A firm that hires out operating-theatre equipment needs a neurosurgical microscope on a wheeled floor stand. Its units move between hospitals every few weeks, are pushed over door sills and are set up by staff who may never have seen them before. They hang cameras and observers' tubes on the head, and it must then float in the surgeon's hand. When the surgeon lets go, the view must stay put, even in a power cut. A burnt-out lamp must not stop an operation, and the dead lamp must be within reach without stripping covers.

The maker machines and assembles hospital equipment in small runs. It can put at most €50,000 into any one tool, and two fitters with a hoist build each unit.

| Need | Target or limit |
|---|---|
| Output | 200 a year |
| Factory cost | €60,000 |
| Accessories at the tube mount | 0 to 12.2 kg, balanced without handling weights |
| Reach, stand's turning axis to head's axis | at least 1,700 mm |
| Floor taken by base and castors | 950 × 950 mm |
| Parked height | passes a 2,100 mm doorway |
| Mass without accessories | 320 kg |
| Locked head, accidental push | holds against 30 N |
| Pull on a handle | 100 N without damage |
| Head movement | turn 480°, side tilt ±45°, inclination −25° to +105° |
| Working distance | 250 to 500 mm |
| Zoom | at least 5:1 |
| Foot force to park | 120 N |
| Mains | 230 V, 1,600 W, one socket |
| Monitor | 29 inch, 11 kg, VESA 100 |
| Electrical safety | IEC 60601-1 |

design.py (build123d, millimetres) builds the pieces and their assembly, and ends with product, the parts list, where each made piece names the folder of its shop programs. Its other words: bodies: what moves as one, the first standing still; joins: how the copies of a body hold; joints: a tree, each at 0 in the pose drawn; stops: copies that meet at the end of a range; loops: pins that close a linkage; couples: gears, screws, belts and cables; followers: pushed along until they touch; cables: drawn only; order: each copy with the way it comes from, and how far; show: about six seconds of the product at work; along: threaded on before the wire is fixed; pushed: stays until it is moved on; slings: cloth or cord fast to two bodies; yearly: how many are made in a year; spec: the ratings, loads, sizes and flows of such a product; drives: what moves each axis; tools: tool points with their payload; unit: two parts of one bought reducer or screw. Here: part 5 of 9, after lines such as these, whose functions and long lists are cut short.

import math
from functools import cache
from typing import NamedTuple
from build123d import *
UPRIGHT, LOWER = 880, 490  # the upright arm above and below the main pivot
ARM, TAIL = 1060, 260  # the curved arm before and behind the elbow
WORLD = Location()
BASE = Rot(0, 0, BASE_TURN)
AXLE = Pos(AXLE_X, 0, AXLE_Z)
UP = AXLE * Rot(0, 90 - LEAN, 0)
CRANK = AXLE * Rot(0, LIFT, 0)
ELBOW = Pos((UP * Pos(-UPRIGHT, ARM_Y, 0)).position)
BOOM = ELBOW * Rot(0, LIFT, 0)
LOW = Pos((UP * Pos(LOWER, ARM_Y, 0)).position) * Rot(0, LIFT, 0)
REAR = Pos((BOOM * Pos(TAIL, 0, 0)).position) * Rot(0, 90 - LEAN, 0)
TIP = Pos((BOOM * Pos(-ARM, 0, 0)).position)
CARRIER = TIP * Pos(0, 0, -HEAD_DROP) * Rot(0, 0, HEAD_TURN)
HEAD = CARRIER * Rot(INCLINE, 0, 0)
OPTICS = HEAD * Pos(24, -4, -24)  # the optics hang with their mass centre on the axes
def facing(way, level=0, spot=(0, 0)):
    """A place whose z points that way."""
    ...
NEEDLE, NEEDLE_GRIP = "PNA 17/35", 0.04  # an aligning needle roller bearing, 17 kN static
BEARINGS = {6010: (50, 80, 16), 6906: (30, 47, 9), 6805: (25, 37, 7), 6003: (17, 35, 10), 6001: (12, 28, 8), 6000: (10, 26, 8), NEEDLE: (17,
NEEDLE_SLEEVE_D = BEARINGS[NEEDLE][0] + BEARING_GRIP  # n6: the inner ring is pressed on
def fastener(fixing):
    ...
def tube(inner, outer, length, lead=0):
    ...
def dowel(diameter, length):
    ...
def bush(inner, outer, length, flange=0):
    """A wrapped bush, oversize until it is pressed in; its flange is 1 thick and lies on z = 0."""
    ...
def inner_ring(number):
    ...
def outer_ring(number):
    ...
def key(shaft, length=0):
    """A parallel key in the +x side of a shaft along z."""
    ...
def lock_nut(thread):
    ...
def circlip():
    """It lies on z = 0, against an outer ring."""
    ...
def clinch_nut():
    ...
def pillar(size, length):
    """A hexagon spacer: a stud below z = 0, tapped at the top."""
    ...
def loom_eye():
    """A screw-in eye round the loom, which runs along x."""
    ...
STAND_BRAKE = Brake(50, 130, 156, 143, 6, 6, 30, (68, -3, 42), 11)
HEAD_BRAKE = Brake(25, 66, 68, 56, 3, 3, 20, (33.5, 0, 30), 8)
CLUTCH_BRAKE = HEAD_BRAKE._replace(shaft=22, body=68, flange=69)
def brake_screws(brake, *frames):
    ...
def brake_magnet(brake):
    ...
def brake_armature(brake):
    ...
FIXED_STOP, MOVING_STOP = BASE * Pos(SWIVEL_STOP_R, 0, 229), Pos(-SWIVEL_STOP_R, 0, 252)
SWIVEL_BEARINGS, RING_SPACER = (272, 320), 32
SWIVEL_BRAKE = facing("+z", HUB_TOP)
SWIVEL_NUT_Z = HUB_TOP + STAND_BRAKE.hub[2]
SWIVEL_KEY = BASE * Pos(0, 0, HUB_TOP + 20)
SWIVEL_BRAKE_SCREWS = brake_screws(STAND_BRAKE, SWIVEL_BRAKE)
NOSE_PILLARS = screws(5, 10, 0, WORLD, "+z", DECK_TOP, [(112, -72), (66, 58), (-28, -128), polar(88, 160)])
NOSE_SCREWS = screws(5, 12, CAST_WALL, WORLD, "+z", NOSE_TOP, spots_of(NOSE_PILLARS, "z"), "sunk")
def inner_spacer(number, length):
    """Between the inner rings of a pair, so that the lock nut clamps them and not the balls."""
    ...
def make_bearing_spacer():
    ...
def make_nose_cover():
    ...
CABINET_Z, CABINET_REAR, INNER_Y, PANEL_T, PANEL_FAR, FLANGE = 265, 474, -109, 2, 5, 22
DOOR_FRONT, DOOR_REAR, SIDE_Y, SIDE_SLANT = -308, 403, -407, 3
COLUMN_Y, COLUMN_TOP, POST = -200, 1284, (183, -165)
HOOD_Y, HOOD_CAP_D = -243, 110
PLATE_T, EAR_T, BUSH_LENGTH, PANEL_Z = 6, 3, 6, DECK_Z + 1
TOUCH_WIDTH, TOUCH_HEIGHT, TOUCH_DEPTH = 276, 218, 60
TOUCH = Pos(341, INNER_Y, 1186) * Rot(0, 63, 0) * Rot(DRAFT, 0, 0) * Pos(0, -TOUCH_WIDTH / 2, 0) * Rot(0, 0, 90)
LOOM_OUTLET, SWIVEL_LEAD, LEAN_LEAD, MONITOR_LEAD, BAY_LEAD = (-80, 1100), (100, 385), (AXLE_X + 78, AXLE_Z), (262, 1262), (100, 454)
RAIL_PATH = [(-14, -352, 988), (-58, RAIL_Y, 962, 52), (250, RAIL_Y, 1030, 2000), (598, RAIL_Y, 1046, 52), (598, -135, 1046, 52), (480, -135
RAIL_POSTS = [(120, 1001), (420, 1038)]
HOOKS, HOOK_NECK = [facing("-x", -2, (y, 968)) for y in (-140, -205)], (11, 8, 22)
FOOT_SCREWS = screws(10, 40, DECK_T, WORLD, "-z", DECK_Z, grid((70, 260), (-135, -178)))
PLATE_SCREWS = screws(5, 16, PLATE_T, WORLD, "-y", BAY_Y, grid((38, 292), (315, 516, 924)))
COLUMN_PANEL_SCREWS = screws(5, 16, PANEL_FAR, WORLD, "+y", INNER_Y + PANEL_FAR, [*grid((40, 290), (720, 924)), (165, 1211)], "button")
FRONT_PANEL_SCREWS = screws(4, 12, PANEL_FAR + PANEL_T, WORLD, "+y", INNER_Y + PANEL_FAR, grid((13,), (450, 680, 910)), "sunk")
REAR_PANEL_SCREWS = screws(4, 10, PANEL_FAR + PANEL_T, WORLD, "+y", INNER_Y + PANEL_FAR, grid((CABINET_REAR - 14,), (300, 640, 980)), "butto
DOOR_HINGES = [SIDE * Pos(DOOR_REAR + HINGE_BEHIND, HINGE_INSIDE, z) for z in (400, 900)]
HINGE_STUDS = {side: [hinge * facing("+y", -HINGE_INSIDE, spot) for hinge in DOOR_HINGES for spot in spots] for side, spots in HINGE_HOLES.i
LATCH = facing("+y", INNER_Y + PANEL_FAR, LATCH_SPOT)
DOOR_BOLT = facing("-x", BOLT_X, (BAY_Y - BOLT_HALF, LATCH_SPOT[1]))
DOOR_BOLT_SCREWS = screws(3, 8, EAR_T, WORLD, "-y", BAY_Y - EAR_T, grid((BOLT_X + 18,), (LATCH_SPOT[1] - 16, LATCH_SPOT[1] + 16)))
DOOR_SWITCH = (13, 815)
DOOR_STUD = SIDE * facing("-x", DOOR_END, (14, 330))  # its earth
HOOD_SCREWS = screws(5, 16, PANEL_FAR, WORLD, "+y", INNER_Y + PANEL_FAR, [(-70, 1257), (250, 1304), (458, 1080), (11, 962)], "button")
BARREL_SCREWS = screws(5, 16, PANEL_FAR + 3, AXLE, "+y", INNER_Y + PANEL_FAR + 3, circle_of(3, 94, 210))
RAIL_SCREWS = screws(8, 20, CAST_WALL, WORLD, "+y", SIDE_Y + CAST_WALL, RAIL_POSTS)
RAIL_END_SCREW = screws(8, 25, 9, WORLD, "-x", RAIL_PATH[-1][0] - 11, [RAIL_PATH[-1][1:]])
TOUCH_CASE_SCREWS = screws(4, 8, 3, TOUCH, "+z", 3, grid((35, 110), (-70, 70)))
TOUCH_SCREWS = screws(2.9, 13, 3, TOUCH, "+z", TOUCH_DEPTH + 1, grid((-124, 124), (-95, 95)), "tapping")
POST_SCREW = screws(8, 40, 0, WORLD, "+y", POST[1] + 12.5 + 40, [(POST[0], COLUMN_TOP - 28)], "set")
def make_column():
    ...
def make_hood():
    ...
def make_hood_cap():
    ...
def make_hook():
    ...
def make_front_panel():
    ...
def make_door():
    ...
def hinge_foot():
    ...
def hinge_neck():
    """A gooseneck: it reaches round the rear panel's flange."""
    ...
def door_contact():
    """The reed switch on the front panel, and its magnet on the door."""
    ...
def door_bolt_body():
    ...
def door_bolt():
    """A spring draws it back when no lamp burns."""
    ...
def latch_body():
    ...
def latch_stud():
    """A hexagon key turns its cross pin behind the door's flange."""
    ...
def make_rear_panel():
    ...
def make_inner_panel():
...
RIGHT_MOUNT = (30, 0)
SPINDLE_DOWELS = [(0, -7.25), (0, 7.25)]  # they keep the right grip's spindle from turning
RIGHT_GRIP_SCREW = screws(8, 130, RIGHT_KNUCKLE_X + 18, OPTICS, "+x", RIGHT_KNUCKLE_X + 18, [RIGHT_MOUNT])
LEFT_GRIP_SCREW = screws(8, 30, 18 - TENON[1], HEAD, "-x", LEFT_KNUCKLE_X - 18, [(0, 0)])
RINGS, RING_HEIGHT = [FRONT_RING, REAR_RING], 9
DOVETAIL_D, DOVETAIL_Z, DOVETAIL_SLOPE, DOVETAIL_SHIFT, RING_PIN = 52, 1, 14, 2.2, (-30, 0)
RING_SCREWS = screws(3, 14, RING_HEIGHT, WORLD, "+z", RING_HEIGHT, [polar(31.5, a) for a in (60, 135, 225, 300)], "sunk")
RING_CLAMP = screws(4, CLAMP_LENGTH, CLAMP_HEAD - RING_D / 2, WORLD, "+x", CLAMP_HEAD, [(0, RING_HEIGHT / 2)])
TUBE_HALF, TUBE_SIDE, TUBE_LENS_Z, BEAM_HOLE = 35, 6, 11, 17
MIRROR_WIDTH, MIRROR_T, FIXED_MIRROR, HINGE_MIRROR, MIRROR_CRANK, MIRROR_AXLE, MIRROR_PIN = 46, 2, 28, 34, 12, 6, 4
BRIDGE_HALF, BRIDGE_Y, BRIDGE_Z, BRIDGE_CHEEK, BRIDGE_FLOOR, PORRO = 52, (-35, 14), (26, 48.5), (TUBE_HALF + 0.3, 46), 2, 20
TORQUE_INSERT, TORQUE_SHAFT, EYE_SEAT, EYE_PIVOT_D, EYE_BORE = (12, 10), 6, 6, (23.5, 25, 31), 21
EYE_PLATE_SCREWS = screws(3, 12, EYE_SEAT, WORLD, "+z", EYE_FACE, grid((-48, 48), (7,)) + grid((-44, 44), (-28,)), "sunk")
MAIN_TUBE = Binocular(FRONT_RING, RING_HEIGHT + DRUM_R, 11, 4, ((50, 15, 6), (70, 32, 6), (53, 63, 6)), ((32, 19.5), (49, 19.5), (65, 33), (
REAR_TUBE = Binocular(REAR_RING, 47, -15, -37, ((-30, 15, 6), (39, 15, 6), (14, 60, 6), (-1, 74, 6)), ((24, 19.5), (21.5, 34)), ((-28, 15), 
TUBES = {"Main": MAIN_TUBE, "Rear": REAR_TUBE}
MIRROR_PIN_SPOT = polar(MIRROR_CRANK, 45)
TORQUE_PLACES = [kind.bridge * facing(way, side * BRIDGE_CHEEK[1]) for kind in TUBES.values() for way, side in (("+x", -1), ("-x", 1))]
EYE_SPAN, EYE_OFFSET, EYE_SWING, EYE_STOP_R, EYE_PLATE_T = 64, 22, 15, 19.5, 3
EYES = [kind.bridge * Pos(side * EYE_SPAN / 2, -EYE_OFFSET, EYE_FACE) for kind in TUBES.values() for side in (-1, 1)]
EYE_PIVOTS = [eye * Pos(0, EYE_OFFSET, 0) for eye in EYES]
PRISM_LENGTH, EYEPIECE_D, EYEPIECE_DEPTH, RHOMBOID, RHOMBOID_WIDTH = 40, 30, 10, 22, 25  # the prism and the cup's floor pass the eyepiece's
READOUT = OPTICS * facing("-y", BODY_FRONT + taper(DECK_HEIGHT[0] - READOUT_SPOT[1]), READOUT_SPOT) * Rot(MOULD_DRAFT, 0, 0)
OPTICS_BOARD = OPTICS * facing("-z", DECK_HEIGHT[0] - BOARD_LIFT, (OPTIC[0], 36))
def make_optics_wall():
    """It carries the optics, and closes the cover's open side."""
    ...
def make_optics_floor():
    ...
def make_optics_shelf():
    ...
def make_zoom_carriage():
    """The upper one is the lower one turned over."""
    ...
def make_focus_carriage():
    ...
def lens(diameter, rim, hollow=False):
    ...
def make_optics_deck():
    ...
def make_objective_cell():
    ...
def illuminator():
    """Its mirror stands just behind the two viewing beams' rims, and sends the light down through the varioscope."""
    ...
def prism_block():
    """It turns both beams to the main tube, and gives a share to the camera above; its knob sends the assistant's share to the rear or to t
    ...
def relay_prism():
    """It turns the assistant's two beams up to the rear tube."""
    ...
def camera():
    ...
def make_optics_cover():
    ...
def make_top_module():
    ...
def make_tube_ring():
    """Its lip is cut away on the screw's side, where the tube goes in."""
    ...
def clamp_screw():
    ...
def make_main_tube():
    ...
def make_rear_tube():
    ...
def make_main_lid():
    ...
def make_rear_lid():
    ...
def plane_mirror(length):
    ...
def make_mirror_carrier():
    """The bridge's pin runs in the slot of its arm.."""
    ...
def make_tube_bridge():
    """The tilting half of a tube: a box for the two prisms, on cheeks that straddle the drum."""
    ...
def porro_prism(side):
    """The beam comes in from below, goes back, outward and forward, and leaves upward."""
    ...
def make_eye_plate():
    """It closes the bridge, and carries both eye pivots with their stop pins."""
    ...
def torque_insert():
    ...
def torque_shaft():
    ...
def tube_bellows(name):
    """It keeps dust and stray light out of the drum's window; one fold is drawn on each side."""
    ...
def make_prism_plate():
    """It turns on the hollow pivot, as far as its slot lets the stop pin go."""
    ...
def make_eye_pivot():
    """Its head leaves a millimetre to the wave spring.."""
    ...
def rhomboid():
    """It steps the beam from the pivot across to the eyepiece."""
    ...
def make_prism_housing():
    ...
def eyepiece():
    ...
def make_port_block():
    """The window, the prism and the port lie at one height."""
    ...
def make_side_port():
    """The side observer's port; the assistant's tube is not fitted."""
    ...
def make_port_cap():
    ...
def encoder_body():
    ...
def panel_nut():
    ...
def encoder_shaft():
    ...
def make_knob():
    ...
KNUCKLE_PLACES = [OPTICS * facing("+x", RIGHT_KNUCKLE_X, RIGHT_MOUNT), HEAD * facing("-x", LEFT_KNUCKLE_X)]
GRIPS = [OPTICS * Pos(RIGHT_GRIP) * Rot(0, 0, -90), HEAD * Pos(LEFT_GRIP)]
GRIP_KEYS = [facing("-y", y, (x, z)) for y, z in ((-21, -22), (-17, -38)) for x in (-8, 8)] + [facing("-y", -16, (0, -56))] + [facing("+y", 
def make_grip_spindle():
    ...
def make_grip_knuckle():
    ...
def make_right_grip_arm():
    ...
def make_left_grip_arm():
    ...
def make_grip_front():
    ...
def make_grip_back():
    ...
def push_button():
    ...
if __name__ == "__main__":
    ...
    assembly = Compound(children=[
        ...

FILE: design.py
        Pos(0, 0, SWIVEL_BEARINGS[1]) * inner_ring(6010),  # Bearing 6010 inner ring-1
        Pos(0, 0, SWIVEL_BEARINGS[1]) * outer_ring(6010),  # Bearing 6010 outer ring-1
        Pos(0, 0, SWIVEL_BEARINGS[0] + 16) * make_bearing_spacer(),  # Bearing spacer-1
        Pos(0, 0, SWIVEL_BEARINGS[0] + 16) * inner_spacer(6010, RING_SPACER),  # Inner spacer 32-1
        Pos(0, 0, SWIVEL_BEARINGS[0]) * inner_ring(6010),  # Bearing 6010 inner ring-2
        Pos(0, 0, SWIVEL_BEARINGS[0]) * outer_ring(6010),  # Bearing 6010 outer ring-2
        MOVING_STOP * dowel(12, 36),  # Dowel 12x36-2
        *[place * pillar(5, 130) for place in NOSE_PILLARS.places],  # Pillar M5x130
        WORLD * make_column(),  # Column-1
        *[place * fastener(FOOT_SCREWS) for place in FOOT_SCREWS.places],  # Foot screw
        SWIVEL_KEY * key(50),  # Key 50-1
        SWIVEL_BRAKE * brake_magnet(STAND_BRAKE),  # Stand brake magnet-1
        BASE * SWIVEL_BRAKE * brake_armature(STAND_BRAKE),  # Stand brake armature-1
        *[place * fastener(SWIVEL_BRAKE_SCREWS) for place in SWIVEL_BRAKE_SCREWS.places],  # Stand brake screw
        Pos(0, 0, SWIVEL_NUT_Z) * lock_nut(50),  # Lock nut KM10-1
        WORLD * make_inner_panel(),  # Inner panel-1
        *[place * fastener(COLUMN_PANEL_SCREWS) for place in COLUMN_PANEL_SCREWS.places],  # Column panel screw
        facing("-y", INNER_Y + PANEL_FAR, LOOM_OUTLET) * loom_gland(),  # Loom gland-1
        facing("-y", INNER_Y + PANEL_FAR, SWIVEL_LEAD) * tube(9, 12.4, BUSH_LENGTH),  # Cable bush 12-1
        facing("-y", INNER_Y + PANEL_FAR, LEAN_LEAD) * tube(6, 9.4, BUSH_LENGTH),  # Cable bush 9-1
        facing("-y", INNER_Y + PANEL_FAR, MONITOR_LEAD) * tube(9, 12.4, BUSH_LENGTH),  # Cable bush 12-2
        AXLE_SHAFT * make_main_axle(),  # Main axle-1
        AXLE_SHAFT * Pos(0, 0, AXLE_KEYS[0]) * key(50),  # Key 50-2
        AXLE_SHAFT * Pos(0, 0, COLUMN_KEY[0]) * key(50, COLUMN_KEY[1]),  # Column key-1
        *[AXLE * facing("+y", y) * torque_sensor() for y in SENSOR_SPOTS],  # Torque sensor
        AXLE * facing("-y", COLUMN_Y) * lock_nut(50),  # Lock nut KM10-2
        WORLD * make_equipment_plate(),  # Equipment plate-1
        *[place * fastener(PLATE_SCREWS) for place in PLATE_SCREWS.places],  # Plate screw
        facing("-y", COLUMN_Y, BAY_LEAD) * tube(21, 24.4, BUSH_LENGTH),  # Cable bush 24-1
        *[place * cased(*LAMP[:3], 7) for place in LAMP.places()],  # Xenon lamp
        *[place * cased(*CHANGER[:3], 0) for place in CHANGER.places()],  # Lamp changer
        *[place * cased(*LAMP_SUPPLY[:3], 7) for place in LAMP_SUPPLY.places()],  # Lamp supply
        *[place * cased(*DC_SUPPLY[:3], 6) for place in DC_SUPPLY.places()],  # DC supply
        *[place * cased(*COMPUTER[:3], 12) for place in COMPUTER.places()],  # Video computer
        *[place * fastener(UNIT_SCREWS) for place in UNIT_SCREWS.places],  # Unit screw
        *[place * fastener(CHASSIS_SCREWS) for place in CHASSIS_SCREWS.places],  # Chassis earth screw
        DOOR_BOLT * door_bolt_body(),  # Door bolt body-1
        DOOR_BOLT * door_bolt(),  # Door bolt-1
        *[place * fastener(DOOR_BOLT_SCREWS) for place in DOOR_BOLT_SCREWS.places],  # Door bolt screw
        *[place * pillar(3, 10) for place in BOARD_PILLARS.within(STAND_BOARD).places],  # Pillar M3x10

        STAND_BOARD * make_axis_board(),  # Axis board-1
        *[place * fastener(BOARD_SCREWS) for place in BOARD_SCREWS.within(STAND_BOARD).places],  # Board screw
        WORLD * make_front_panel(),  # Front panel-1
        *[p * facing("-z", -FRONT_PANEL_SCREWS.grip) * clinch_nut() for p in FRONT_PANEL_SCREWS.places],  # Clinch nut
        WORLD * make_rear_panel(),  # Rear panel-1
        *[p * facing("-z", -REAR_PANEL_SCREWS.grip) * clinch_nut() for p in REAR_PANEL_SCREWS.places],  # Clinch nut
        *[facing("-x", CABINET_REAR - PANEL_T, spot) * fan() for spot in FANS],  # Fan
        *[place * fastener(FAN_SCREWS) for place in FAN_SCREWS.places],  # Fan screw
        facing("+x", CABINET_REAR - PANEL_T, INLET) * mains_inlet(),  # Mains inlet-1
        *[place * fastener(INLET_SCREWS) for place in INLET_SCREWS.places],  # Inlet screw
        EARTH_STUD * dowel(4, 12),  # Earth stud-1
        EARTH_STUD * Pos(0, 0, EARTH_STACK[0]) * tube(4.3, 8, LUG_T),  # Earth washer-1
        EARTH_STUD * Pos(0, 0, EARTH_STACK[2]) * tube(4.3, 8, LUG_T),  # Earth lug-1
        *[EARTH_STUD * Pos(0, 0, z) * nut(4) for z in EARTH_STACK[1::2]],  # Earth nut
        *[place * dowel(4, 12) for place in HINGE_STUDS["panel"]],  # Hinge stud
        *[place * hinge_foot() for place in DOOR_HINGES],  # Hinge foot
        *[place * Pos(0, 0, PANEL_T + EAR_T) * nut(4) for place in HINGE_STUDS["panel"]],  # Hinge nut
        facing("+y", DOOR_FRONT + PANEL_T, DOOR_SWITCH) * door_contact(),  # Door switch-1
        WORLD * make_hood(),  # Hood-1
        *[place * make_hook() for place in HOOKS],  # Hook
        WORLD * make_push_rail(),  # Push rail-1
        *[facing("-y", SIDE_Y, spot) * make_rail_post() for spot in RAIL_POSTS],  # Rail post
        path_end(RAIL_PATH, -1) * make_rail_plug(),  # Rail plug-1
        path_end(RAIL_PATH, 0) * make_rail_cap(),  # Rail cap-1
        *[place * fastener(RAIL_SCREWS) for place in RAIL_SCREWS.places],  # Rail screw
        *[place * fastener(RAIL_END_SCREW) for place in RAIL_END_SCREW.places],  # Rail end screw
        TOUCH * make_touch_case(),  # Touch case-1
        *[place * fastener(TOUCH_CASE_SCREWS) for place in TOUCH_CASE_SCREWS.places],  # Touch case screw
        TOUCH * touch_panel(),  # Touch panel-1
        TOUCH * Pos(0, 9, TOUCH_DEPTH) * glass(211.6, 157.6),  # Touch glass-1
        *[place * fastener(TOUCH_SCREWS) for place in TOUCH_SCREWS.places],  # Touch screw
        AXLE * facing("-y", HOOD_Y + 3) * make_hood_cap(),  # Hood cap-1
        *[place * fastener(FRONT_PANEL_SCREWS) for place in FRONT_PANEL_SCREWS.places],  # Front panel screw
        *[place * fastener(REAR_PANEL_SCREWS) for place in REAR_PANEL_SCREWS.places],  # Rear panel screw
        *[place * fastener(HOOD_SCREWS) for place in HOOD_SCREWS.places],  # Hood screw
        WORLD * make_door(),  # Door-1
        DOOR_STUD * dowel(4, 12),  # Earth stud-2
        DOOR_STUD * Pos(0, 0, EARTH_STACK[0]) * tube(4.3, 8, LUG_T),  # Earth washer-2
        DOOR_STUD * Pos(0, 0, EARTH_STACK[2]) * tube(4.3, 8, LUG_T),  # Earth lug-2
        *[DOOR_STUD * Pos(0, 0, z) * nut(4) for z in EARTH_STACK[1::2]],  # Earth nut
        *[place * dowel(4, 12) for place in HINGE_STUDS["door"]],  # Hinge stud
        *[place * hinge_neck() for place in DOOR_HINGES],  # Hinge neck
        *[place * Pos(0, 0, PANEL_T + EAR_T) * nut(4) for place in HINGE_STUDS["door"]],  # Hinge nut
        facing("-y", DOOR_FRONT - PANEL_T, DOOR_SWITCH) * door_contact(),  # Door magnet-1
        LATCH * latch_body(),  # Latch body-1
        LATCH * latch_stud(),  # Latch stud-1
        WORLD * make_nose_cover(),  # Nose cover-1
        *[place * fastener(NOSE_SCREWS) for place in NOSE_SCREWS.places],  # Nose screw
        AXLE * facing("+y") * make_barrel(),  # Barrel-1
        *[place * fastener(BARREL_SCREWS) for place in BARREL_SCREWS.places],  # Barrel screw
        UP * make_upright(),  # Upright-1
        AXLE * facing("+y", UP_BEARINGS[0]) * inner_ring(6010),  # Bearing 6010 inner ring-3
        AXLE * facing("+y", UP_BEARINGS[0]) * outer_ring(6010),  # Bearing 6010 outer ring-3
        AXLE * facing("+y", UP_BEARINGS[0] + 16) * make_bearing_spacer(),  # Bearing spacer-2
        AXLE * facing("+y", UP_BEARINGS[0] + 16) * inner_spacer(6010, RING_SPACER),  # Inner spacer 32-2
        AXLE * facing("+y", UP_BEARINGS[1]) * inner_ring(6010),  # Bearing 6010 inner ring-4
        AXLE * facing("+y", UP_BEARINGS[1]) * outer_ring(6010),  # Bearing 6010 outer ring-4
        UP * UP_CIRCLIP * circlip(),  # Circlip-1
        LEAN_STOP * dowel(20, 60),  # Dowel 20x60-1
        LOCK_PIN * lock_pin_body(),  # Lock pin body-1
        UP * make_closing_plate(),  # Closing plate-1
        *[place * fastener(CLOSING_SCREWS) for place in CLOSING_SCREWS.places],  # Closing screw
        *[place * loom_eye() for place in LOOM_EYES],  # Loom eye
        UP * facing("+z", EXIT_BUSH_Z, LOOM_EXIT) * tube(21, 25.4, 11),  # Exit bush-1
        LOCK_PIN * lock_pin(),  # Lock pin-1
        UP * facing("-y", UP_NEAR, LOOM_ENTRY) * entry_gland(),  # Entry gland-1
        LEAN_BRAKE * brake_magnet(STAND_BRAKE),  # Stand brake magnet-2
        AXLE * facing("-y", UP_BOSS) * Rot(0, 0, 90) * brake_armature(STAND_BRAKE),  # Stand brake armature-2
        *[place * fastener(LEAN_BRAKE_SCREWS) for place in LEAN_BRAKE_SCREWS.places],  # Stand brake screw
        UP * make_upper_cover(),  # Upper cover-1
        *[UP * facing("+y", UP_NEAR + UP_COVER_T, spot) * make_cover_boss() for spot in UP_COVER_SPOTS[:4]],  # Cover boss
        UP * make_lower_cover(),  # Lower cover-1
        *[UP * facing("+y", UP_NEAR + UP_COVER_T, spot) * make_cover_boss() for spot in UP_COVER_SPOTS[4:]],  # Cover boss
        *[place * fastener(UP_COVER_SCREWS) for place in UP_COVER_SCREWS.places],  # Upright cover screw
        PIVOTS[1] * facing("+y") * make_pivot_pin(),  # Pivot pin-1
        PIVOTS[1] * facing("-y", UP_NEAR) * make_hub_cap(),  # Hub cap-1
        AXLE * facing("+y", ANCHOR_Y - AXLE_SPACER) * make_axle_spacer(),  # Axle spacer-1
        ANCHOR_PIN * dowel(8, 70),  # Dowel 8x70-1
        AXLE * make_anchor_plate(),  # Anchor plate-1
        AXLE * make_lean_shroud(),  # Lean shroud-1
        AXLE * make_lift_shroud(),  # Lift shroud-1
        *[place * fastener(LEAN_SHROUD_SCREWS) for place in LEAN_SHROUD_SCREWS.places + LIFT_SHROUD_SCREWS.places],  # Shroud screw
        ROOT_FRAME * make_elbow_housing(),  # Elbow housing-1
        PIVOTS[0] * facing("+y", PIVOT_BEARINGS[1]) * inner_ring(6906),  # Bearing 6906 inner ring-1
        PIVOTS[0] * facing("+y", PIVOT_BEARINGS[1]) * outer_ring(6906),  # Bearing 6906 outer ring-1
        PIVOTS[0] * facing("+y", PIVOT_BEARINGS[0]) * inner_ring(6906),  # Bearing 6906 inner ring-2
        PIVOTS[0] * facing("+y", PIVOT_BEARINGS[0]) * outer_ring(6906),  # Bearing 6906 outer ring-2
        REAR * facing("+y", -8) * inner_ring(NEEDLE),  # Needle bearing inner ring-1
        REAR * facing("+y", -8) * outer_ring(NEEDLE),  # Needle bearing outer ring-1
        REAR * facing("+y", -10.9) * tube(12.1, NEEDLE_SLEEVE_D, 21.8, 0.3),  # Tail sleeve-1
        BOOM * make_curved_tube(),  # Curved tube-1
        ELBOW * make_bell_crank(),  # Bell crank-1
        PIVOTS[0] * facing("+y", BELL_Y) * inner_ring(6906),  # Bearing 6906 inner ring-3
        PIVOTS[0] * facing("+y", BELL_Y) * outer_ring(6906),  # Bearing 6906 outer ring-3
        PIVOTS[0] * facing("+y", BELL_Y + 9) * make_far_spacer(),  # Far spacer-1
        LEVEL_ROD * make_level_rod(),  # Level rod-1
        *[LEVEL_ROD * facing("+y", 0, (x, 0)) * inner_ring(6000) for x in (0, -UPRIGHT)],  # Bearing 6000 inner ring
        *[LEVEL_ROD * facing("+y", 0, (x, 0)) * outer_ring(6000) for x in (0, -UPRIGHT)],  # Bearing 6000 outer ring
        *[place * fastener(LEVEL_HEAD) for place in LEVEL_HEAD.places],  # Rod screw
        TIE_ROD * make_tie_rod(),  # Tie rod-1
        *[TIE_ROD * facing("+y", 0, (x, 0)) * inner_ring(6000) for x in (0, -ARM)],  # Bearing 6000 inner ring
        *[TIE_ROD * facing("+y", 0, (x, 0)) * outer_ring(6000) for x in (0, -ARM)],  # Bearing 6000 outer ring
        *[fixing.places[0] * Pos(0, 0, -fixing.grip) * rod_shim() for fixing in (LEVEL_HEAD, TIE_ROOT, LEVEL_FOOT, TIE_TIP)],  # Rod shim
        *[place * fastener(TIE_ROOT) for place in TIE_ROOT.places],  # Rod screw
        TIP_FRAME * make_tip_housing(),  # Tip housing-1
        *[place * fastener(TUBE_SCREWS) for place in TUBE_SCREWS.places],  # Tube screw
        PIVOTS[0] * facing("+y", PIVOT_BEARINGS[0] + 9) * make_near_spacer(),  # Near spacer-1
        PIVOTS[0] * facing("+y", UP_FAR) * make_pivot_washer(),  # Pivot washer-1
        TIP_FRAME * make_tip_cover(),  # Tip cover-1
        PIVOTS[0] * facing("+y") * make_pivot_pin(),  # Pivot pin-2
        PIVOTS[0] * facing("-y", UP_NEAR) * make_hub_cap(),  # Hub cap-2
        PIVOTS[0] * facing("+y") * make_pivot_cap(),  # Pivot cap-1
        *[place * fastener(PIVOT_SCREW) for place in PIVOT_SCREW.within(PIVOTS[0]).places],  # Pivot screw
        *[place * fastener(LEVEL_FOOT) for place in LEVEL_FOOT.places],  # Rod screw
        AXLE * facing("+y", ANCHOR_Y + ANCHOR_T) * make_axle_spacer(),  # Axle spacer-2
        AXLE * facing("+y", ANCHOR_Y + ANCHOR_T + AXLE_SPACER) * make_axle_spacer(),  # Axle spacer-3
        CRANK * make_lift_crank(),  # Lift crank-1
        *[AXLE * facing("+y", y) * inner_ring(6010) for y in CRANK_BEARINGS[::-1]],  # Bearing 6010 inner ring
        *[AXLE * facing("+y", y) * outer_ring(6010) for y in CRANK_BEARINGS[::-1]],  # Bearing 6010 outer ring
        CRANK * CRANK_CIRCLIP * circlip(),  # Circlip-2
        *[CRANK * facing("+y", CRANK_NEAR + y, (TAIL, 0)) * inner_ring(6001) for y in (11, 3)],  # Bearing 6001 inner ring
        *[CRANK * facing("+y", CRANK_NEAR + y, (TAIL, 0)) * outer_ring(6001) for y in (11, 3)],  # Bearing 6001 outer ring
        CRANK * facing("-y", CRANK_NEAR + 3, (TAIL, 0)) * tube(12.1, 17, 3.9),  # Collar 3.9-1
        LIFT_STOP * dowel(20, 85),  # Dowel 20x85-1
        CRANK * facing("+y", CRANK_NEAR, TRIM_SPOT) * dowel(TRIM_PIN_D, TRIM_PIN_L),  # Trim pin-1
        AXLE_SHAFT * Pos(0, 0, AXLE_KEYS[1]) * key(50),  # Key 50-3
        LIFT_BRAKE * brake_magnet(STAND_BRAKE),  # Stand brake magnet-3
        AXLE_SHAFT * Pos(0, 0, CRANK_FAR) * brake_armature(STAND_BRAKE),  # Stand brake armature-3
        *[place * fastener(LIFT_BRAKE_SCREWS) for place in LIFT_BRAKE_SCREWS.places],  # Stand brake screw
        AXLE * facing("+y", AXLE_NUT_Y) * lock_nut(50),  # Lock nut KM10-3
        LIFT_BRAKE * make_brake_cap(),  # Brake cap-1
        *[place * fastener(BRAKE_CAP_SCREWS) for place in BRAKE_CAP_SCREWS.places],  # Brake cap screw
        PIVOTS[1] * facing("+y", UP_FAR) * make_pivot_washer(),  # Pivot washer-2
        LOW * make_lower_link(),  # Lower link-1
        PIVOTS[1] * facing("+y", PIVOT_BEARINGS[1]) * inner_ring(6906),  # Bearing 6906 inner ring-4
        PIVOTS[1] * facing("+y", PIVOT_BEARINGS[1]) * outer_ring(6906),  # Bearing 6906 outer ring-4
        PIVOTS[1] * facing("+y", PIVOT_BEARINGS[0] + 9) * make_long_spacer(),  # Long spacer-1
        PIVOTS[1] * facing("+y", PIVOT_BEARINGS[0]) * inner_ring(6906),  # Bearing 6906 inner ring-5
        PIVOTS[1] * facing("+y", PIVOT_BEARINGS[0]) * outer_ring(6906),  # Bearing 6906 outer ring-5
        *[LOW * facing("-x", GUIDE_END, spot) * guide_rod() for spot in GUIDES],  # Guide rod
        *[place * fastener(GUIDE_BOLTS) for place in GUIDE_BOLTS.places],  # Guide bolt
        *[place * buffer() for place in BUFFERS],  # Buffer
        *[place * pillar(5, SHELL_PILLAR) for place in SHELL_PILLARS.places],  # Pillar M5x90
        PIVOTS[1] * facing("+y") * make_pivot_cap(),  # Pivot cap-2
        *[place * fastener(PIVOT_SCREW) for place in PIVOT_SCREW.within(PIVOTS[1]).places],  # Pivot screw
        REAR * make_link_tube(),  # Link tube-1
        FORK_FRAME * make_link_fork(),  # Link fork-1
        EYE_FRAME * make_link_eye(),  # Link eye-1
        REAR * facing("+y", 0, (UPRIGHT, 0)) * make_link_boss(),  # Link boss-1
        REAR * facing("+y", -8, (UPRIGHT + LOWER, 0)) * inner_ring(NEEDLE),  # Needle bearing inner ring-2
        REAR * facing("+y", -8, (UPRIGHT + LOWER, 0)) * outer_ring(NEEDLE),  # Needle bearing outer ring-2
        REAR * facing("+y", -21.9, (UPRIGHT + LOWER, 0)) * tube(12.1, NEEDLE_SLEEVE_D, 43.8, 0.3),  # Lower sleeve-1
        *[place * fastener(TAIL_SCREW) for place in TAIL_SCREW.places],  # Tail screw
        *[place * fastener(CRANK_SCREW) for place in CRANK_SCREW.places],  # Crank screw
        *[place * fastener(LOWER_SCREW) for place in LOWER_SCREW.places],  # Lower screw
        WEIGHT * make_weight_carriage(),  # Weight carriage-1
        *[WEIGHT * facing(way, x, spot) * bush(25, 28, 20) for way, x in (("+x", 0), ("-x", CARRIAGE_L)) for spot in GUIDES],  # Bush 25x20
        WEIGHT * make_outer_cheek(),  # Outer cheek-1
        *[place * make_weight_disc() for place in DISC_PLACES],  # Weight disc
        WEIGHT * make_inner_cheek(),  # Inner cheek-1
        *[place * threaded_rod(TIE_BOLTS) for place in TIE_BOLTS.places],  # Tie bolt
        *[place * nut(10) for place in TIE_NUTS],  # Tie nut
        WEIGHT_DRIVE * weight_motor(),  # Weight motor-1
        WEIGHT_DRIVE * weight_screw(),  # Weight screw-1
        LOW * Pos(WEIGHT_END, 0, SCREW_Z) * weight_nut(),  # Weight nut-1
        LOW * make_end_plate(),  # End plate-1
        *[place * fastener(WEIGHT_MOTOR_SCREWS) for place in WEIGHT_MOTOR_SCREWS.places],  # Weight motor screw
        END_SWITCH * proximity_switch(),  # End switch-1
        *[place * fastener(GUIDE_SCREWS) for place in GUIDE_SCREWS.places],  # Guide screw
        *[place * fastener(NUT_SCREWS) for place in NUT_SCREWS.places],  # Nut screw
        LOW * make_near_shell(),  # Near shell-1
        *[place * fastener(SHELL_SCREWS[-1]) for place in SHELL_SCREWS[-1].places],  # Shell screw
        LOW * make_far_shell(),  # Far shell-1
        *[place * fastener(SHELL_SCREWS[1]) for place in SHELL_SCREWS[1].places],  # Shell screw
        *[place * Pos(0, 0, -SKID_SCREWS.grip) * skid_spacer(SKID_SCREWS) for place in SKID_SCREWS.places],  # Skid spacer
        SKID_END_SCREW.places[0] * Pos(0, 0, -SKID_END_SCREW.grip) * skid_spacer(SKID_END_SCREW),  # Skid end spacer-1
        LOW * make_skid(),  # Skid-1
        LOW * skid_rubber(),  # Skid rubber-1
        *[place * fastener(SKID_SCREWS) for place in SKID_SCREWS.places],  # Skid screw
        SKID_END_SCREW.places[0] * fastener(SKID_END_SCREW),  # Skid end screw-1
        TRIM_PIVOT * make_trim_pivot(),  # Trim pivot-1
        *[place * fastener(TRIM_FOOT_SCREWS) for place in TRIM_FOOT_SCREWS.places],  # Trim pivot screw
        BEAM_PIVOT * make_trim_hub(),  # Trim hub-1
        *[BEAM_PIVOT * Pos(0, 0, y) * inner_ring(6906) for y in BEAM_BEARINGS],  # Bearing 6906 inner ring
        *[BEAM_PIVOT * Pos(0, 0, y) * outer_ring(6906) for y in BEAM_BEARINGS],  # Bearing 6906 outer ring
        BEAM_PIVOT * Pos(0, 0, BEAM_BEARINGS[0] + BEARINGS[6906][2]) * make_long_spacer(),  # Long spacer-2

        BEAM * make_trim_beam(),  # Trim beam-1
        *[place * fastener(TRIM_HUB_SCREWS) for place in TRIM_HUB_SCREWS.places],  # Trim hub screw
        BEAM_PIVOT * make_trim_cap(),  # Trim cap-1
        BEAM_SCREW.places[0] * fastener(BEAM_SCREW),  # Trim cap screw-1
        *[place * loom_eye() for place in TRIM_EYES],  # Loom eye
        BEAM * trim_slide(),  # Trim slide-1
        TRIM * trim_carriage(),  # Trim carriage-1
        *[place * fastener(TRIM_RAIL_SCREWS) for place in TRIM_RAIL_SCREWS.places],  # Trim slide screw
        TRIM * make_trim_weight(),  # Trim weight-1
        *[place * fastener(TRIM_SCREWS) for place in TRIM_SCREWS.places],  # Trim weight screw
        *[place * pillar(5, TRIM_PILLAR) for place in TRIM_PILLARS.places],  # Pillar M5x125
        BEAM * make_trim_cover(),  # Trim cover-1
        *[place * fastener(TRIM_COVER_SCREWS) for place in TRIM_COVER_SCREWS.places],  # Shell screw
        TIP * make_hanger(),  # Hanger-1
        TIP * facing("+y", HANGER_HALF - 10) * inner_ring(6001),  # Bearing 6001 inner ring-3
        TIP * facing("+y", HANGER_HALF - 10) * outer_ring(6001),  # Bearing 6001 outer ring-3
        TIP * facing("+y", 8 - HANGER_HALF) * tube(12.1, 17, 30),  # Collar 30-1
        TIP * facing("+y", -HANGER_HALF) * inner_ring(6001),  # Bearing 6001 inner ring-4
        TIP * facing("+y", -HANGER_HALF) * outer_ring(6001),  # Bearing 6001 outer ring-4
        TIP * facing("+y", HANGER_HALF - 2) * tube(12.1, 17, 3.9),  # Collar 3.9-2
        TIP * facing("-y", -HANGER_HALF) * tube(12.1, 17, 1.9),  # Collar 1.9-1
        HUNG * make_hanger_collar(),  # Hanger collar-1
        *[place * fastener(COLLAR_SCREWS) for place in COLLAR_SCREWS.places],  # Collar screw
        FIXED_PIN * dowel(5, 16),  # Dowel 5x16-1
        HUNG * make_head_spindle(),  # Head spindle-1
        *[place * fastener(HEAD_SPINDLE_SCREWS) for place in HEAD_SPINDLE_SCREWS.places],  # Head spindle screw
        *[place * fastener(TIP_SCREW) for place in TIP_SCREW.places],  # Tip screw
        *[place * fastener(TIE_TIP) for place in TIE_TIP.places],  # Rod screw
        CARRIER * Pos(0, 0, BLOCK_TOP + 1) * make_stop_ring(),  # Stop ring-1
        CARRIER * make_carrier_block(),  # Carrier block-1
        HUNG * Pos(0, 0, TURN_BEARINGS[1]) * inner_ring(6805),  # Bearing 6805 inner ring-1
        HUNG * Pos(0, 0, TURN_BEARINGS[1]) * outer_ring(6805),  # Bearing 6805 outer ring-1
        HUNG * Pos(0, 0, BLOCK_Z + 7) * make_turn_spacer(),  # Turn spacer-1
        HUNG * Pos(0, 0, BLOCK_Z + 7) * inner_spacer(6805, TURN_SPACER),  # Inner spacer 23-1
        HUNG * Pos(0, 0, TURN_BEARINGS[0]) * inner_ring(6805),  # Bearing 6805 inner ring-2
        HUNG * Pos(0, 0, TURN_BEARINGS[0]) * outer_ring(6805),  # Bearing 6805 outer ring-2
        MOVING_PIN * dowel(5, 16),  # Dowel 5x16-2
        HUNG * Pos(0, 0, BLOCK_Z - 15) * key(25),  # Key 25-1
        TURN_BRAKE * brake_magnet(HEAD_BRAKE),  # Head brake magnet-1
        HUNG * facing("-z", BLOCK_Z) * brake_armature(HEAD_BRAKE),  # Head brake armature-1
        *[place * fastener(TURN_BRAKE_SCREWS) for place in TURN_BRAKE_SCREWS.places],  # Head brake screw
        HUNG * facing("-z", TURN_NUT_Z) * lock_nut(25),  # Lock nut KM5-1
        HUNG * joint_rotor(),  # Rotary joint rotor-1
        CARRIER * joint_stator(),  # Rotary joint stator-1
        ROTOR_SCREW.places[0] * fastener(ROTOR_SCREW),  # Rotor screw-1
        JOINT_SCREW.places[0] * fastener(JOINT_SCREW),  # Rotary joint screw-1
        CARRIER * make_carrier_spine(),  # Carrier spine-1
        LINK_SHAFTS[0] * Pos(0, 0, SHAFT_BEARINGS[1]) * inner_ring(6805),  # Bearing 6805 inner ring-3
        LINK_SHAFTS[0] * Pos(0, 0, SHAFT_BEARINGS[1]) * outer_ring(6805),  # Bearing 6805 outer ring-3
        LINK_SHAFTS[0] * Pos(0, 0, SHAFT_BEARINGS[1] + 7) * make_shaft_spacer(),  # Shaft spacer-1
        LINK_SHAFTS[0] * Pos(0, 0, SHAFT_BEARINGS[1] + 7) * inner_spacer(6805, SHAFT_SPACER),  # Inner spacer 11-1
        LINK_SHAFTS[0] * Pos(0, 0, SHAFT_BEARINGS[0]) * inner_ring(6805),  # Bearing 6805 inner ring-4
        LINK_SHAFTS[0] * Pos(0, 0, SHAFT_BEARINGS[0]) * outer_ring(6805),  # Bearing 6805 outer ring-4
        CARRIER * Pos(0, 0, LINK_Z[0]) * make_tilt_link(),  # Tilt link-1
        CARRIER * Pos(0, 0, LINK_Z[0]) * make_link_clamp(),  # Link clamp-1
        TILT_STOP * dowel(8, 18),  # Dowel 8x18-1
        LINK_SHAFTS[0] * make_lower_shaft(),  # Lower shaft-1
        *[place * fastener(LINK_SHAFT_SCREWS) for place in LINK_SHAFT_SCREWS.within(LINK_SHAFTS[0]).places],  # Link shaft screw
        LINK_SHAFTS[1] * Pos(0, 0, SHAFT_BEARINGS[1]) * inner_ring(6805),  # Bearing 6805 inner ring-5
        LINK_SHAFTS[1] * Pos(0, 0, SHAFT_BEARINGS[1]) * outer_ring(6805),  # Bearing 6805 outer ring-5
        LINK_SHAFTS[1] * Pos(0, 0, SHAFT_BEARINGS[1] + 7) * make_shaft_spacer(),  # Shaft spacer-2
        LINK_SHAFTS[1] * Pos(0, 0, SHAFT_BEARINGS[1] + 7) * inner_spacer(6805, SHAFT_SPACER),  # Inner spacer 11-2
        LINK_SHAFTS[1] * Pos(0, 0, SHAFT_BEARINGS[0]) * inner_ring(6805),  # Bearing 6805 inner ring-6
        LINK_SHAFTS[1] * Pos(0, 0, SHAFT_BEARINGS[0]) * outer_ring(6805),  # Bearing 6805 outer ring-6
        CARRIER * Pos(0, 0, LINK_Z[1]) * make_tilt_link(),  # Tilt link-2
        CARRIER * Pos(0, 0, LINK_Z[1]) * make_link_clamp(),  # Link clamp-2
        LINK_SHAFTS[1] * make_upper_shaft(),  # Upper shaft-1
        *[place * fastener(LINK_SHAFT_SCREWS) for place in LINK_SHAFT_SCREWS.within(LINK_SHAFTS[1]).places],  # Link shaft screw
        TILT_DRIVE * CLUTCH_KEY * key(22),  # Key 22-1
        TILT_DRIVE * angle_reader(),  # Angle reader-1
        *[place * fastener(READER_SCREWS) for place in READER_SCREWS.within(TILT_DRIVE).places],  # Reader screw
        TILT_DRIVE * facing("-z", ANGLE_RING_Z) * tube(*ANGLE_RING),  # Angle ring-1
        TILT_DRIVE * fine_drive_case(),  # Fine drive-1
        TILT_DRIVE * fine_drive_output(),  # Fine drive output-1
        TILT_DRIVE * CLUTCH * brake_magnet(CLUTCH_BRAKE),  # Clutch magnet-1
        TILT_DRIVE * CLUTCH * brake_armature(CLUTCH_BRAKE),  # Clutch armature-1
        *[place * fastener(brake_screws(HEAD_BRAKE, TILT_DRIVE * CLUTCH)) for place in brake_screws(HEAD_BRAKE, TILT_DRIVE * CLUTCH).places],  # Head brake screw
        *[place * fastener(DRIVE_SCREWS) for place in DRIVE_SCREWS.within(TILT_DRIVE).places],  # Drive screw
        TILT_DRIVE * lock_nut(25),  # Lock nut KM5-2
        *[place * pillar(3, 10) for place in BOARD_PILLARS.within(CARRIER_BOARD).places],  # Pillar M3x10
        CARRIER_BOARD * make_axis_board(),  # Axis board-2
        *[place * fastener(BOARD_SCREWS) for place in BOARD_SCREWS.within(CARRIER_BOARD).places],  # Board screw
        LINK_SHAFTS[1] * lock_nut(25),  # Lock nut KM5-3
        *[place * fastener(SPINE_SCREWS) for place in SPINE_SCREWS.places],  # Spine screw
        CARRIER * make_carrier_cover(),  # Carrier cover-1
        DISPLAY * Pos(0, 0, -1.2) * glass(42, 70, 2),  # Head display-1
        STATUS_LAMP * dowel(5, 3.5),  # Status lamp-1
        *[place * fastener(CARRIER_COVER_SCREWS) for place in CARRIER_COVER_SCREWS.places],  # Carrier cover screw
        CARRIER * make_tilt_cheek(),  # Tilt cheek-1
        CARRIER * make_bottom_link(),  # Bottom link-1
        *[CARRIER * facing("+x", x, spot) * bush(16, 18, 20) for x in (CROSS_BLOCK[0], CROSS_BLOCK[1] - 20) for spot in CROSS_SPOTS],  # Bush 16x20
        *[place * fastener(CROSS_RODS) for place in CROSS_RODS.places],  # Cheek screw
        INCLINE_DRIVE * Pos(0, 0, SHAFT_BEARINGS[1]) * inner_ring(6805),  # Bearing 6805 inner ring-7
        INCLINE_DRIVE * Pos(0, 0, SHAFT_BEARINGS[1]) * outer_ring(6805),  # Bearing 6805 outer ring-7
        INCLINE_DRIVE * Pos(0, 0, SHAFT_BEARINGS[1] + 7) * make_shaft_spacer(),  # Shaft spacer-3
        INCLINE_DRIVE * Pos(0, 0, SHAFT_BEARINGS[1] + 7) * inner_spacer(6805, SHAFT_SPACER),  # Inner spacer 11-3
        INCLINE_DRIVE * Pos(0, 0, SHAFT_BEARINGS[0]) * inner_ring(6805),  # Bearing 6805 inner ring-8
        INCLINE_DRIVE * Pos(0, 0, SHAFT_BEARINGS[0]) * outer_ring(6805),  # Bearing 6805 outer ring-8
        INCLINE_STOP * dowel(8, 24),  # Dowel 8x24-1
        INCLINE_SHAFT * make_incline_shaft(),  # Incline shaft-1
        INCLINE_SHAFT * CLUTCH_KEY * key(22),  # Key 22-2
        INCLINE_DRIVE * angle_reader(),  # Angle reader-2
        *[place * fastener(READER_SCREWS) for place in READER_SCREWS.within(INCLINE_DRIVE).places],  # Reader screw
        INCLINE_SHAFT * facing("-z", ANGLE_RING_Z) * tube(*ANGLE_RING),  # Angle ring-2
        INCLINE_DRIVE * fine_drive_case(),  # Fine drive-2
        INCLINE_SHAFT * fine_drive_output(),  # Fine drive output-2
        INCLINE_SHAFT * CLUTCH * brake_magnet(CLUTCH_BRAKE),  # Clutch magnet-2
        INCLINE_SHAFT * CLUTCH * brake_armature(CLUTCH_BRAKE),  # Clutch armature-2
        *[place * fastener(brake_screws(HEAD_BRAKE, INCLINE_SHAFT * CLUTCH)) for place in brake_screws(HEAD_BRAKE, INCLINE_SHAFT * CLUTCH).places],  # Head brake screw
        *[place * fastener(DRIVE_SCREWS) for place in DRIVE_SCREWS.within(INCLINE_DRIVE).places],  # Drive screw
        INCLINE_DRIVE * lock_nut(25),  # Lock nut KM5-4
        CARRIER * make_tilt_cover(),  # Tilt cover-1
        *[place * fastener(TILT_COVER_SCREWS) for place in TILT_COVER_SCREWS.places],  # Tilt cover screw
        CARRIER * make_yoke_bar(),  # Yoke bar-1
        *[CARRIER * facing("+y", BAR_BEARING, spot) * inner_ring(6001) for spot in BAR_PIVOTS],  # Bearing 6001 inner ring
        *[CARRIER * facing("+y", BAR_BEARING, spot) * outer_ring(6001) for spot in BAR_PIVOTS],  # Bearing 6001 outer ring
        BEAM * facing("-y", BEAM_Y + BEAM_EYE_DEPTH) * inner_ring(6001),  # Bearing 6001 inner ring-7
        BEAM * facing("-y", BEAM_Y + BEAM_EYE_DEPTH) * outer_ring(6001),  # Bearing 6001 outer ring-7
        *[CARRIER * facing("+y", y, spot) * tube(12.1, 17, 3.9) for y in (LINK_Y + LINK_T, BAR_BEARING + BEARINGS[6001][2]) for spot in BAR_PIVOTS],  # Collar 3.9
        BAR_SCREWS.places[0] * fastener(BAR_SCREWS),  # Bar screw-1
        BAR_SCREWS.places[1] * fastener(BAR_SCREWS),  # Bar screw-2
        *[CARRIER * facing("+y", LINK_Y + LINK_T, spot) * make_yoke_pin() for spot in YOKE_PIVOTS],  # Yoke pin
        CARRIER * make_yoke(),  # Yoke-1
        *[in_channel(share) * loom_grommet() for share in GROMMET_SHARES],  # Loom grommet
        *[CARRIER * facing("+y", y, spot) * inner_ring(6003) for y in YOKE_BEARINGS for spot in YOKE_PIVOTS],  # Bearing 6003 inner ring
        *[CARRIER * facing("+y", y, spot) * outer_ring(6003) for y in YOKE_BEARINGS for spot in YOKE_PIVOTS],  # Bearing 6003 outer ring
        *[CARRIER * facing("+y", YOKE_BEARINGS[1] - YOKE_SPACER, spot) * inner_spacer(6003, YOKE_SPACER) for spot in YOKE_PIVOTS],  # Inner spacer 22
        *[CARRIER * facing("+y", YOKE_Y + YOKE_FACE, spot) * tube(*YOKE_WASHER) for spot in YOKE_PIVOTS],  # Yoke washer
        YOKE_SCREWS.places[0] * fastener(YOKE_SCREWS),  # Yoke screw-1
        YOKE_SCREWS.places[1] * fastener(YOKE_SCREWS),  # Yoke screw-2
        YOKE_SCREWS.places[2] * fastener(YOKE_SCREWS),  # Yoke screw-3
        SLIDES[0] * make_slide_bed_a(),  # Slide bed A-1
        *[place * fastener(BED_SCREWS) for place in BED_SCREWS.within(SLIDES[0]).places],  # Bed screw
        SLIDES[0] * make_slide_carriage(),  # Slide carriage-1
        *[SLIDES[0] * facing("+y", SLIDE_A.ends[0], spot) * slide_rod(SLIDE_A) for spot in SLIDE_RODS],  # Guide pin A
        SLIDE_MOTORS[0] * gear_motor(SLIDE_MOTOR),  # Slide motor-1
        SLIDE_MOTORS[0] * lead_screw(SLIDE_SCREW, SLIDE_A.screw_length),  # Slide screw A-1
        SLIDES[0] * SLIDE_A.place(SLIDE_A.side * CARRIAGE_HALF) * slide_nut(NUT_HEAD[1]),  # Slide nut-1
        SLIDES[1] * make_slide_bed_b(),  # Slide bed B-1
        *[place * fastener(BED_SCREWS) for place in BED_SCREWS.within(SLIDES[1]).places],  # Bed screw
        SLIDES[1] * make_slide_carriage(),  # Slide carriage-2
        *[SLIDES[1] * facing("+y", SLIDE_B.ends[0], spot) * slide_rod(SLIDE_B) for spot in SLIDE_RODS],  # Guide pin B
        SLIDE_MOTORS[1] * gear_motor(SLIDE_MOTOR),  # Slide motor-2
        SLIDE_MOTORS[1] * lead_screw(SLIDE_SCREW, SLIDE_B.screw_length),  # Slide screw B-1
        SLIDES[1] * SLIDE_B.place(SLIDE_B.side * CARRIAGE_HALF) * slide_nut(NUT_HEAD[1]),  # Slide nut-2
        CROSS_MOTOR * gear_motor(SLIDE_MOTOR),  # Slide motor-3
        CROSS_MOTOR * lead_screw(SLIDE_SCREW, CROSS_SCREW_LENGTH),  # Slide screw C-1
        CARRIER * facing("-x", CHEEK_X, (CROSS_Y, 0)) * slide_nut(CROSS_NUT_HEAD),  # Cheek nut-1
        OPTICS * make_optics_wall(),  # Optics wall-1
        OPTICS * make_optics_floor(),  # Optics floor-1
        *[place * fastener(FLOOR_SCREWS) for place in FLOOR_SCREWS.places],  # Frame screw
        OPTICS * illuminator(),  # Illuminator-1
        *[place * fastener(LIGHT_SCREWS) for place in LIGHT_SCREWS.places],  # Light screw
        OPTICS * make_optics_shelf(),  # Optics shelf-1
        *[place * fastener(SHELF_SCREWS) for place in SHELF_SCREWS.places],  # Frame screw
        *[OPTICS * Pos(*spot, LENS_Z[0]) * lens(19.95, 4) for spot in STEREO],  # Lens 20
        *[place * fastener(HEAD_SCREWS) for place in HEAD_SCREWS.places],  # Head screw
        *[OPTICS * Pos(*spot, SHELF_TOP - 18) * dowel(6, 18) for spot in LASERS],  # Focus laser
        OPTICS * make_focus_carriage(),  # Focus carriage-1
        OPTICS * Pos(*OPTIC, FOCUS_LENS_Z) * lens(49.95, 7),  # Lens 50-1
        *[OPTICS * Pos(*OPTIC_RODS[1], z) * bush(*LENS_BUSH) for z in (FOCUS_FACES[0], FOCUS_FACES[1] - LENS_BUSH[2])],  # Bush 6x10
        LENS_MOTORS[0] * gear_motor(LENS_MOTOR),  # Lens motor-1
        LENS_MOTORS[0] * lead_screw(LENS_SCREW, LENS_SCREW_LENGTH),  # Lens screw-1
        OPTICS * facing("-z", FOCUS_FACES[1], FOCUS_PUSH) * lens_nut(),  # Lens nut-1
        *[place * make_zoom_carriage() for place in ZOOMS],  # Zoom carriage
        *[place * Pos(x - OPTIC[0], 0, ZOOM_T / 2 - 5) * lens(19.95, 4.5, True) for place in ZOOMS for x, _ in STEREO],  # Zoom lens
        *[place * Pos(*ROD_SPOT, z) * bush(*LENS_BUSH) for place in ZOOMS for z in (ZOOM_GUIDE[0], ZOOM_GUIDE[1] - LENS_BUSH[2])],  # Bush 6x10
        OPTICS * make_optics_deck(),  # Optics deck-1
        *[place * pillar(3, 10) for place in BOARD_PILLARS.within(OPTICS_BOARD).places],  # Pillar M3x10
        OPTICS_BOARD * make_optics_board(),  # Optics board-1
        *[place * fastener(BOARD_SCREWS) for place in BOARD_SCREWS.within(OPTICS_BOARD).places],  # Board screw
        *[place * fastener(DECK_SCREWS) for place in DECK_SCREWS.places],  # Deck screw
        *[OPTICS * Pos(*spot, FLOOR_Z + 1) * dowel(6, 138) for spot in OPTIC_RODS],  # Guide pin 138
        OPTICS * Pos(*FORK_ROD, SHELF_Z + 1.5) * dowel(6, 72),  # Guide pin 72-1
        *[place * gear_motor(LENS_MOTOR) for place in LENS_MOTORS[1:]],  # Lens motor
        *[place * lead_screw(LENS_SCREW, LENS_SCREW_LENGTH) for place in LENS_MOTORS[1:]],  # Lens screw
        *[OPTICS * facing("-z", high, spot) * lens_nut() for spot, (_, high) in zip(ZOOM_PUSHES, ZOOM_FACES)],  # Lens nut
        *[OPTICS * Pos(*spot, LENS_Z[1]) * lens(19.95, 4) for spot in STEREO],  # Lens 20
        OPTICS * prism_block(),  # Beam splitter-1
        OPTICS * relay_prism(),  # Relay prism-1
        OPTICS * camera(),  # Camera-1
        OPTICS * make_top_module(),  # Top module-1
        KNOBS[3] * encoder_body(),  # Encoder-1

        KNOBS[3] * encoder_shaft(),  # Encoder shaft-1
        PANEL_NUTS[3] * panel_nut(),  # Panel nut-1
        KNOBS[3] * make_knob(),  # Splitter knob-1
        RINGS[0] * make_tube_ring(),  # Tube ring-1
        *[place * fastener(RING_SCREWS) for place in RING_SCREWS.within(RINGS[0]).places],  # Ring screw
        RINGS[1] * make_tube_ring(),  # Tube ring-2
        *[ring * Pos(*RING_PIN, 1) * dowel(4, 10) for ring in RINGS],  # Dowel 4x10
        *[place * fastener(RING_SCREWS) for place in RING_SCREWS.within(RINGS[1]).places],  # Ring screw
        *[place * fastener(MODULE_SCREWS) for place in MODULE_SCREWS.places],  # Module screw
        OPTICS * make_optics_cover(),  # Optics cover-1
        KNOBS[0] * encoder_body(),  # Encoder-2
        KNOBS[0] * encoder_shaft(),  # Encoder shaft-2
        PANEL_NUTS[0] * panel_nut(),  # Panel nut-2
        KNOBS[0] * make_knob(),  # Knob-1
        KNOBS[1] * encoder_body(),  # Encoder-3
        KNOBS[1] * encoder_shaft(),  # Encoder shaft-3
        PANEL_NUTS[1] * panel_nut(),  # Panel nut-3
        KNOBS[1] * make_knob(),  # Knob-2
        KNOBS[2] * encoder_body(),  # Encoder-4
        KNOBS[2] * encoder_shaft(),  # Encoder shaft-4
        PANEL_NUTS[2] * panel_nut(),  # Panel nut-4
        KNOBS[2] * make_knob(),  # Knob-3
        READOUT * Pos(0, 0, -1) * glass(19, 33, 1.2),  # Readout-1
        *[place * fastener(BODY_SCREWS) for place in BODY_SCREWS.places],  # Body screw
        OPTICS * Pos(*OPTIC, BODY_Z) * make_objective_cell(),  # Objective cell-1
        OPTICS * Pos(*OPTIC, BODY_Z - FRONT_LENS_DEPTH) * lens(49.95, 8, True),  # Front lens-1
        *[place * fastener(OBJECTIVE_SCREWS) for place in OBJECTIVE_SCREWS.places],  # Objective screw
        OPTICS * make_port_block(),  # Port block-1
        OPTICS * facing("+x", SIDE_WINDOW[0] - SIDE_PRISM[1] / 2, PORT_AXIS) * dowel(*SIDE_PRISM),  # Side prism-1
        OPTICS * facing("-x", BODY_X, PORT_AXIS) * make_side_port(),  # Side port-1
        OPTICS * facing("+x", BODY_X + 2 * BODY_HALF, PORT_AXIS) * make_port_cap(),  # Port cap-1
        *[place * fastener(PORT_SCREWS) for place in PORT_SCREWS.places],  # Port screw
        RINGS[0] * make_main_tube(),  # Main tube-1
        RINGS[0] * make_main_lid(),  # Main lid-1
        RINGS[0] * tube_bellows("Main"),  # Main bellows-1
        MAIN_TUBE.bridge * make_tube_bridge(),  # Main bridge-1
        MAIN_TUBE.bridge * make_eye_plate(),  # Main eye plate-1
        *[RINGS[0] * facing("-z", TUBE_LENS_Z, (x - OPTIC[0], 0)) * lens(19.95, 3) for x, _ in STEREO],  # Main tube lens
        RINGS[1] * make_rear_tube(),  # Rear tube-1
        RINGS[1] * make_rear_lid(),  # Rear lid-1
        RINGS[1] * tube_bellows("Rear"),  # Rear bellows-1
        REAR_TUBE.bridge * make_tube_bridge(),  # Rear bridge-1
        REAR_TUBE.bridge * make_eye_plate(),  # Rear eye plate-1
        *[RINGS[1] * facing("-z", TUBE_LENS_Z, (x - OPTIC[0], 0)) * lens(19.95, 3) for x, _ in STEREO],  # Rear tube lens
        *[place * fastener(MAIN_TUBE.lid_screws) for kind in TUBES.values() for place in kind.lid_screws.places],  # Lid screw
        *[kind.ring * kind.fold * plane_mirror(FIXED_MIRROR) for kind in TUBES.values()],  # Fixed mirror
        *[kind.carrier * make_mirror_carrier() for kind in TUBES.values()],  # Mirror carrier
        *[kind.carrier * Pos(0, 0, MIRROR_CRANK) * plane_mirror(HINGE_MIRROR) for kind in TUBES.values()],  # Hinge mirror
        *[kind.ring * facing("+x", -TUBE_HALF, kind.axle) * dowel(MIRROR_AXLE, 2 * TUBE_HALF) for kind in TUBES.values()],  # Dowel 6x70
        *[kind.bridge * facing("+x", 1 - BRIDGE_CHEEK[1], MIRROR_PIN_SPOT) * dowel(MIRROR_PIN, 20) for kind in TUBES.values()],  # Dowel 4x20
        *[place * torque_insert() for place in TORQUE_PLACES],  # Torque insert
        *[place * torque_shaft() for place in TORQUE_PLACES],  # Torque shaft
        *[kind.bridge * Pos(0, 0, BRIDGE_Z[0] + BRIDGE_FLOOR) * porro_prism(-1) for kind in TUBES.values()],  # Left Porro prism
        *[kind.bridge * Pos(0, 0, BRIDGE_Z[0] + BRIDGE_FLOOR) * porro_prism(1) for kind in TUBES.values()],  # Right Porro prism
        *[place * fastener(EYE_PLATE_SCREWS) for place in EYE_PLATE_SCREWS.within(MAIN_TUBE.bridge, REAR_TUBE.bridge).places],  # Eye plate screw
        *[pivot * Pos(0, -EYE_STOP_R, -5.5) * dowel(3, 8) for pivot in EYE_PIVOTS],  # Dowel 3x8
        *[eye * make_prism_plate() for eye in EYES],  # Prism plate
        *[pivot * Pos(0, 0, EYE_PLATE_T) * tube(EYE_PIVOT_D[1] + 0.3, EYE_PIVOT_D[2], 1) for pivot in EYE_PIVOTS],  # Eye spring
        *[pivot * make_eye_pivot() for pivot in EYE_PIVOTS],  # Eye pivot
        *[eye * make_prism_housing() for eye in EYES],  # Prism housing
        *[eye * rhomboid() for eye in EYES],  # Rhomboid prism
        *[eye * Pos(0, 0, PRISM_LENGTH) * eyepiece() for eye in EYES],  # Eyepiece
        *[place * clamp_screw() for place in RING_CLAMP.within(*RINGS).places],  # Ring clamp
        OPTICS * facing("+x", 0, RIGHT_MOUNT) * make_grip_spindle(),  # Grip spindle-1
        *[OPTICS * facing("+x", -6, RIGHT_MOUNT) * Pos(spot) * dowel(3, 12) for spot in SPINDLE_DOWELS],  # Dowel 3x12
        KNUCKLE_PLACES[0] * make_grip_knuckle(),  # Grip knuckle-1
        OPTICS * make_right_grip_arm(),  # Right grip arm-1
        GRIPS[0] * make_grip_front(),  # Grip front-1
        GRIPS[0] * make_grip_back(),  # Grip back-1
        *[GRIPS[0] * place * push_button() for place in GRIP_KEYS[:5]],  # Grip button
        *[GRIPS[0] * place * push_button() for place in GRIP_KEYS[5:]],  # Release button
        *[place * fastener(RIGHT_GRIP_SCREW) for place in RIGHT_GRIP_SCREW.places],  # Right grip screw
        KNUCKLE_PLACES[1] * make_grip_knuckle(),  # Grip knuckle-2
        HEAD * make_left_grip_arm(),  # Left grip arm-1
        GRIPS[1] * make_grip_front(),  # Grip front-2
        GRIPS[1] * make_grip_back(),  # Grip back-2
        *[GRIPS[1] * place * push_button() for place in GRIP_KEYS[:5]],  # Grip button
        *[GRIPS[1] * place * push_button() for place in GRIP_KEYS[5:]],  # Release button
        *[place * fastener(LEFT_GRIP_SCREW) for place in LEFT_GRIP_SCREW.places],  # Left grip screw
        Pos(*POST, 0) * make_monitor_post(),  # Monitor post-1
        *[place * fastener(POST_SCREW) for place in POST_SCREW.places],  # Post screw
        KNUCKLES[0] * KNUCKLE_STOP * dowel(8, 24),  # Dowel 8x24-2
        KNUCKLES[0] * make_knuckle_pin(),  # Knuckle pin-1
        KNUCKLES[0] * Pos(0, 0, -FRICTION_T) * make_friction_washer(),  # Friction washer-1
        KNUCKLES[0] * make_inner_monitor_arm(),  # Inner monitor arm-1
        KNUCKLES[0] * bush(30, 34, 25),  # Bush 30x25-1
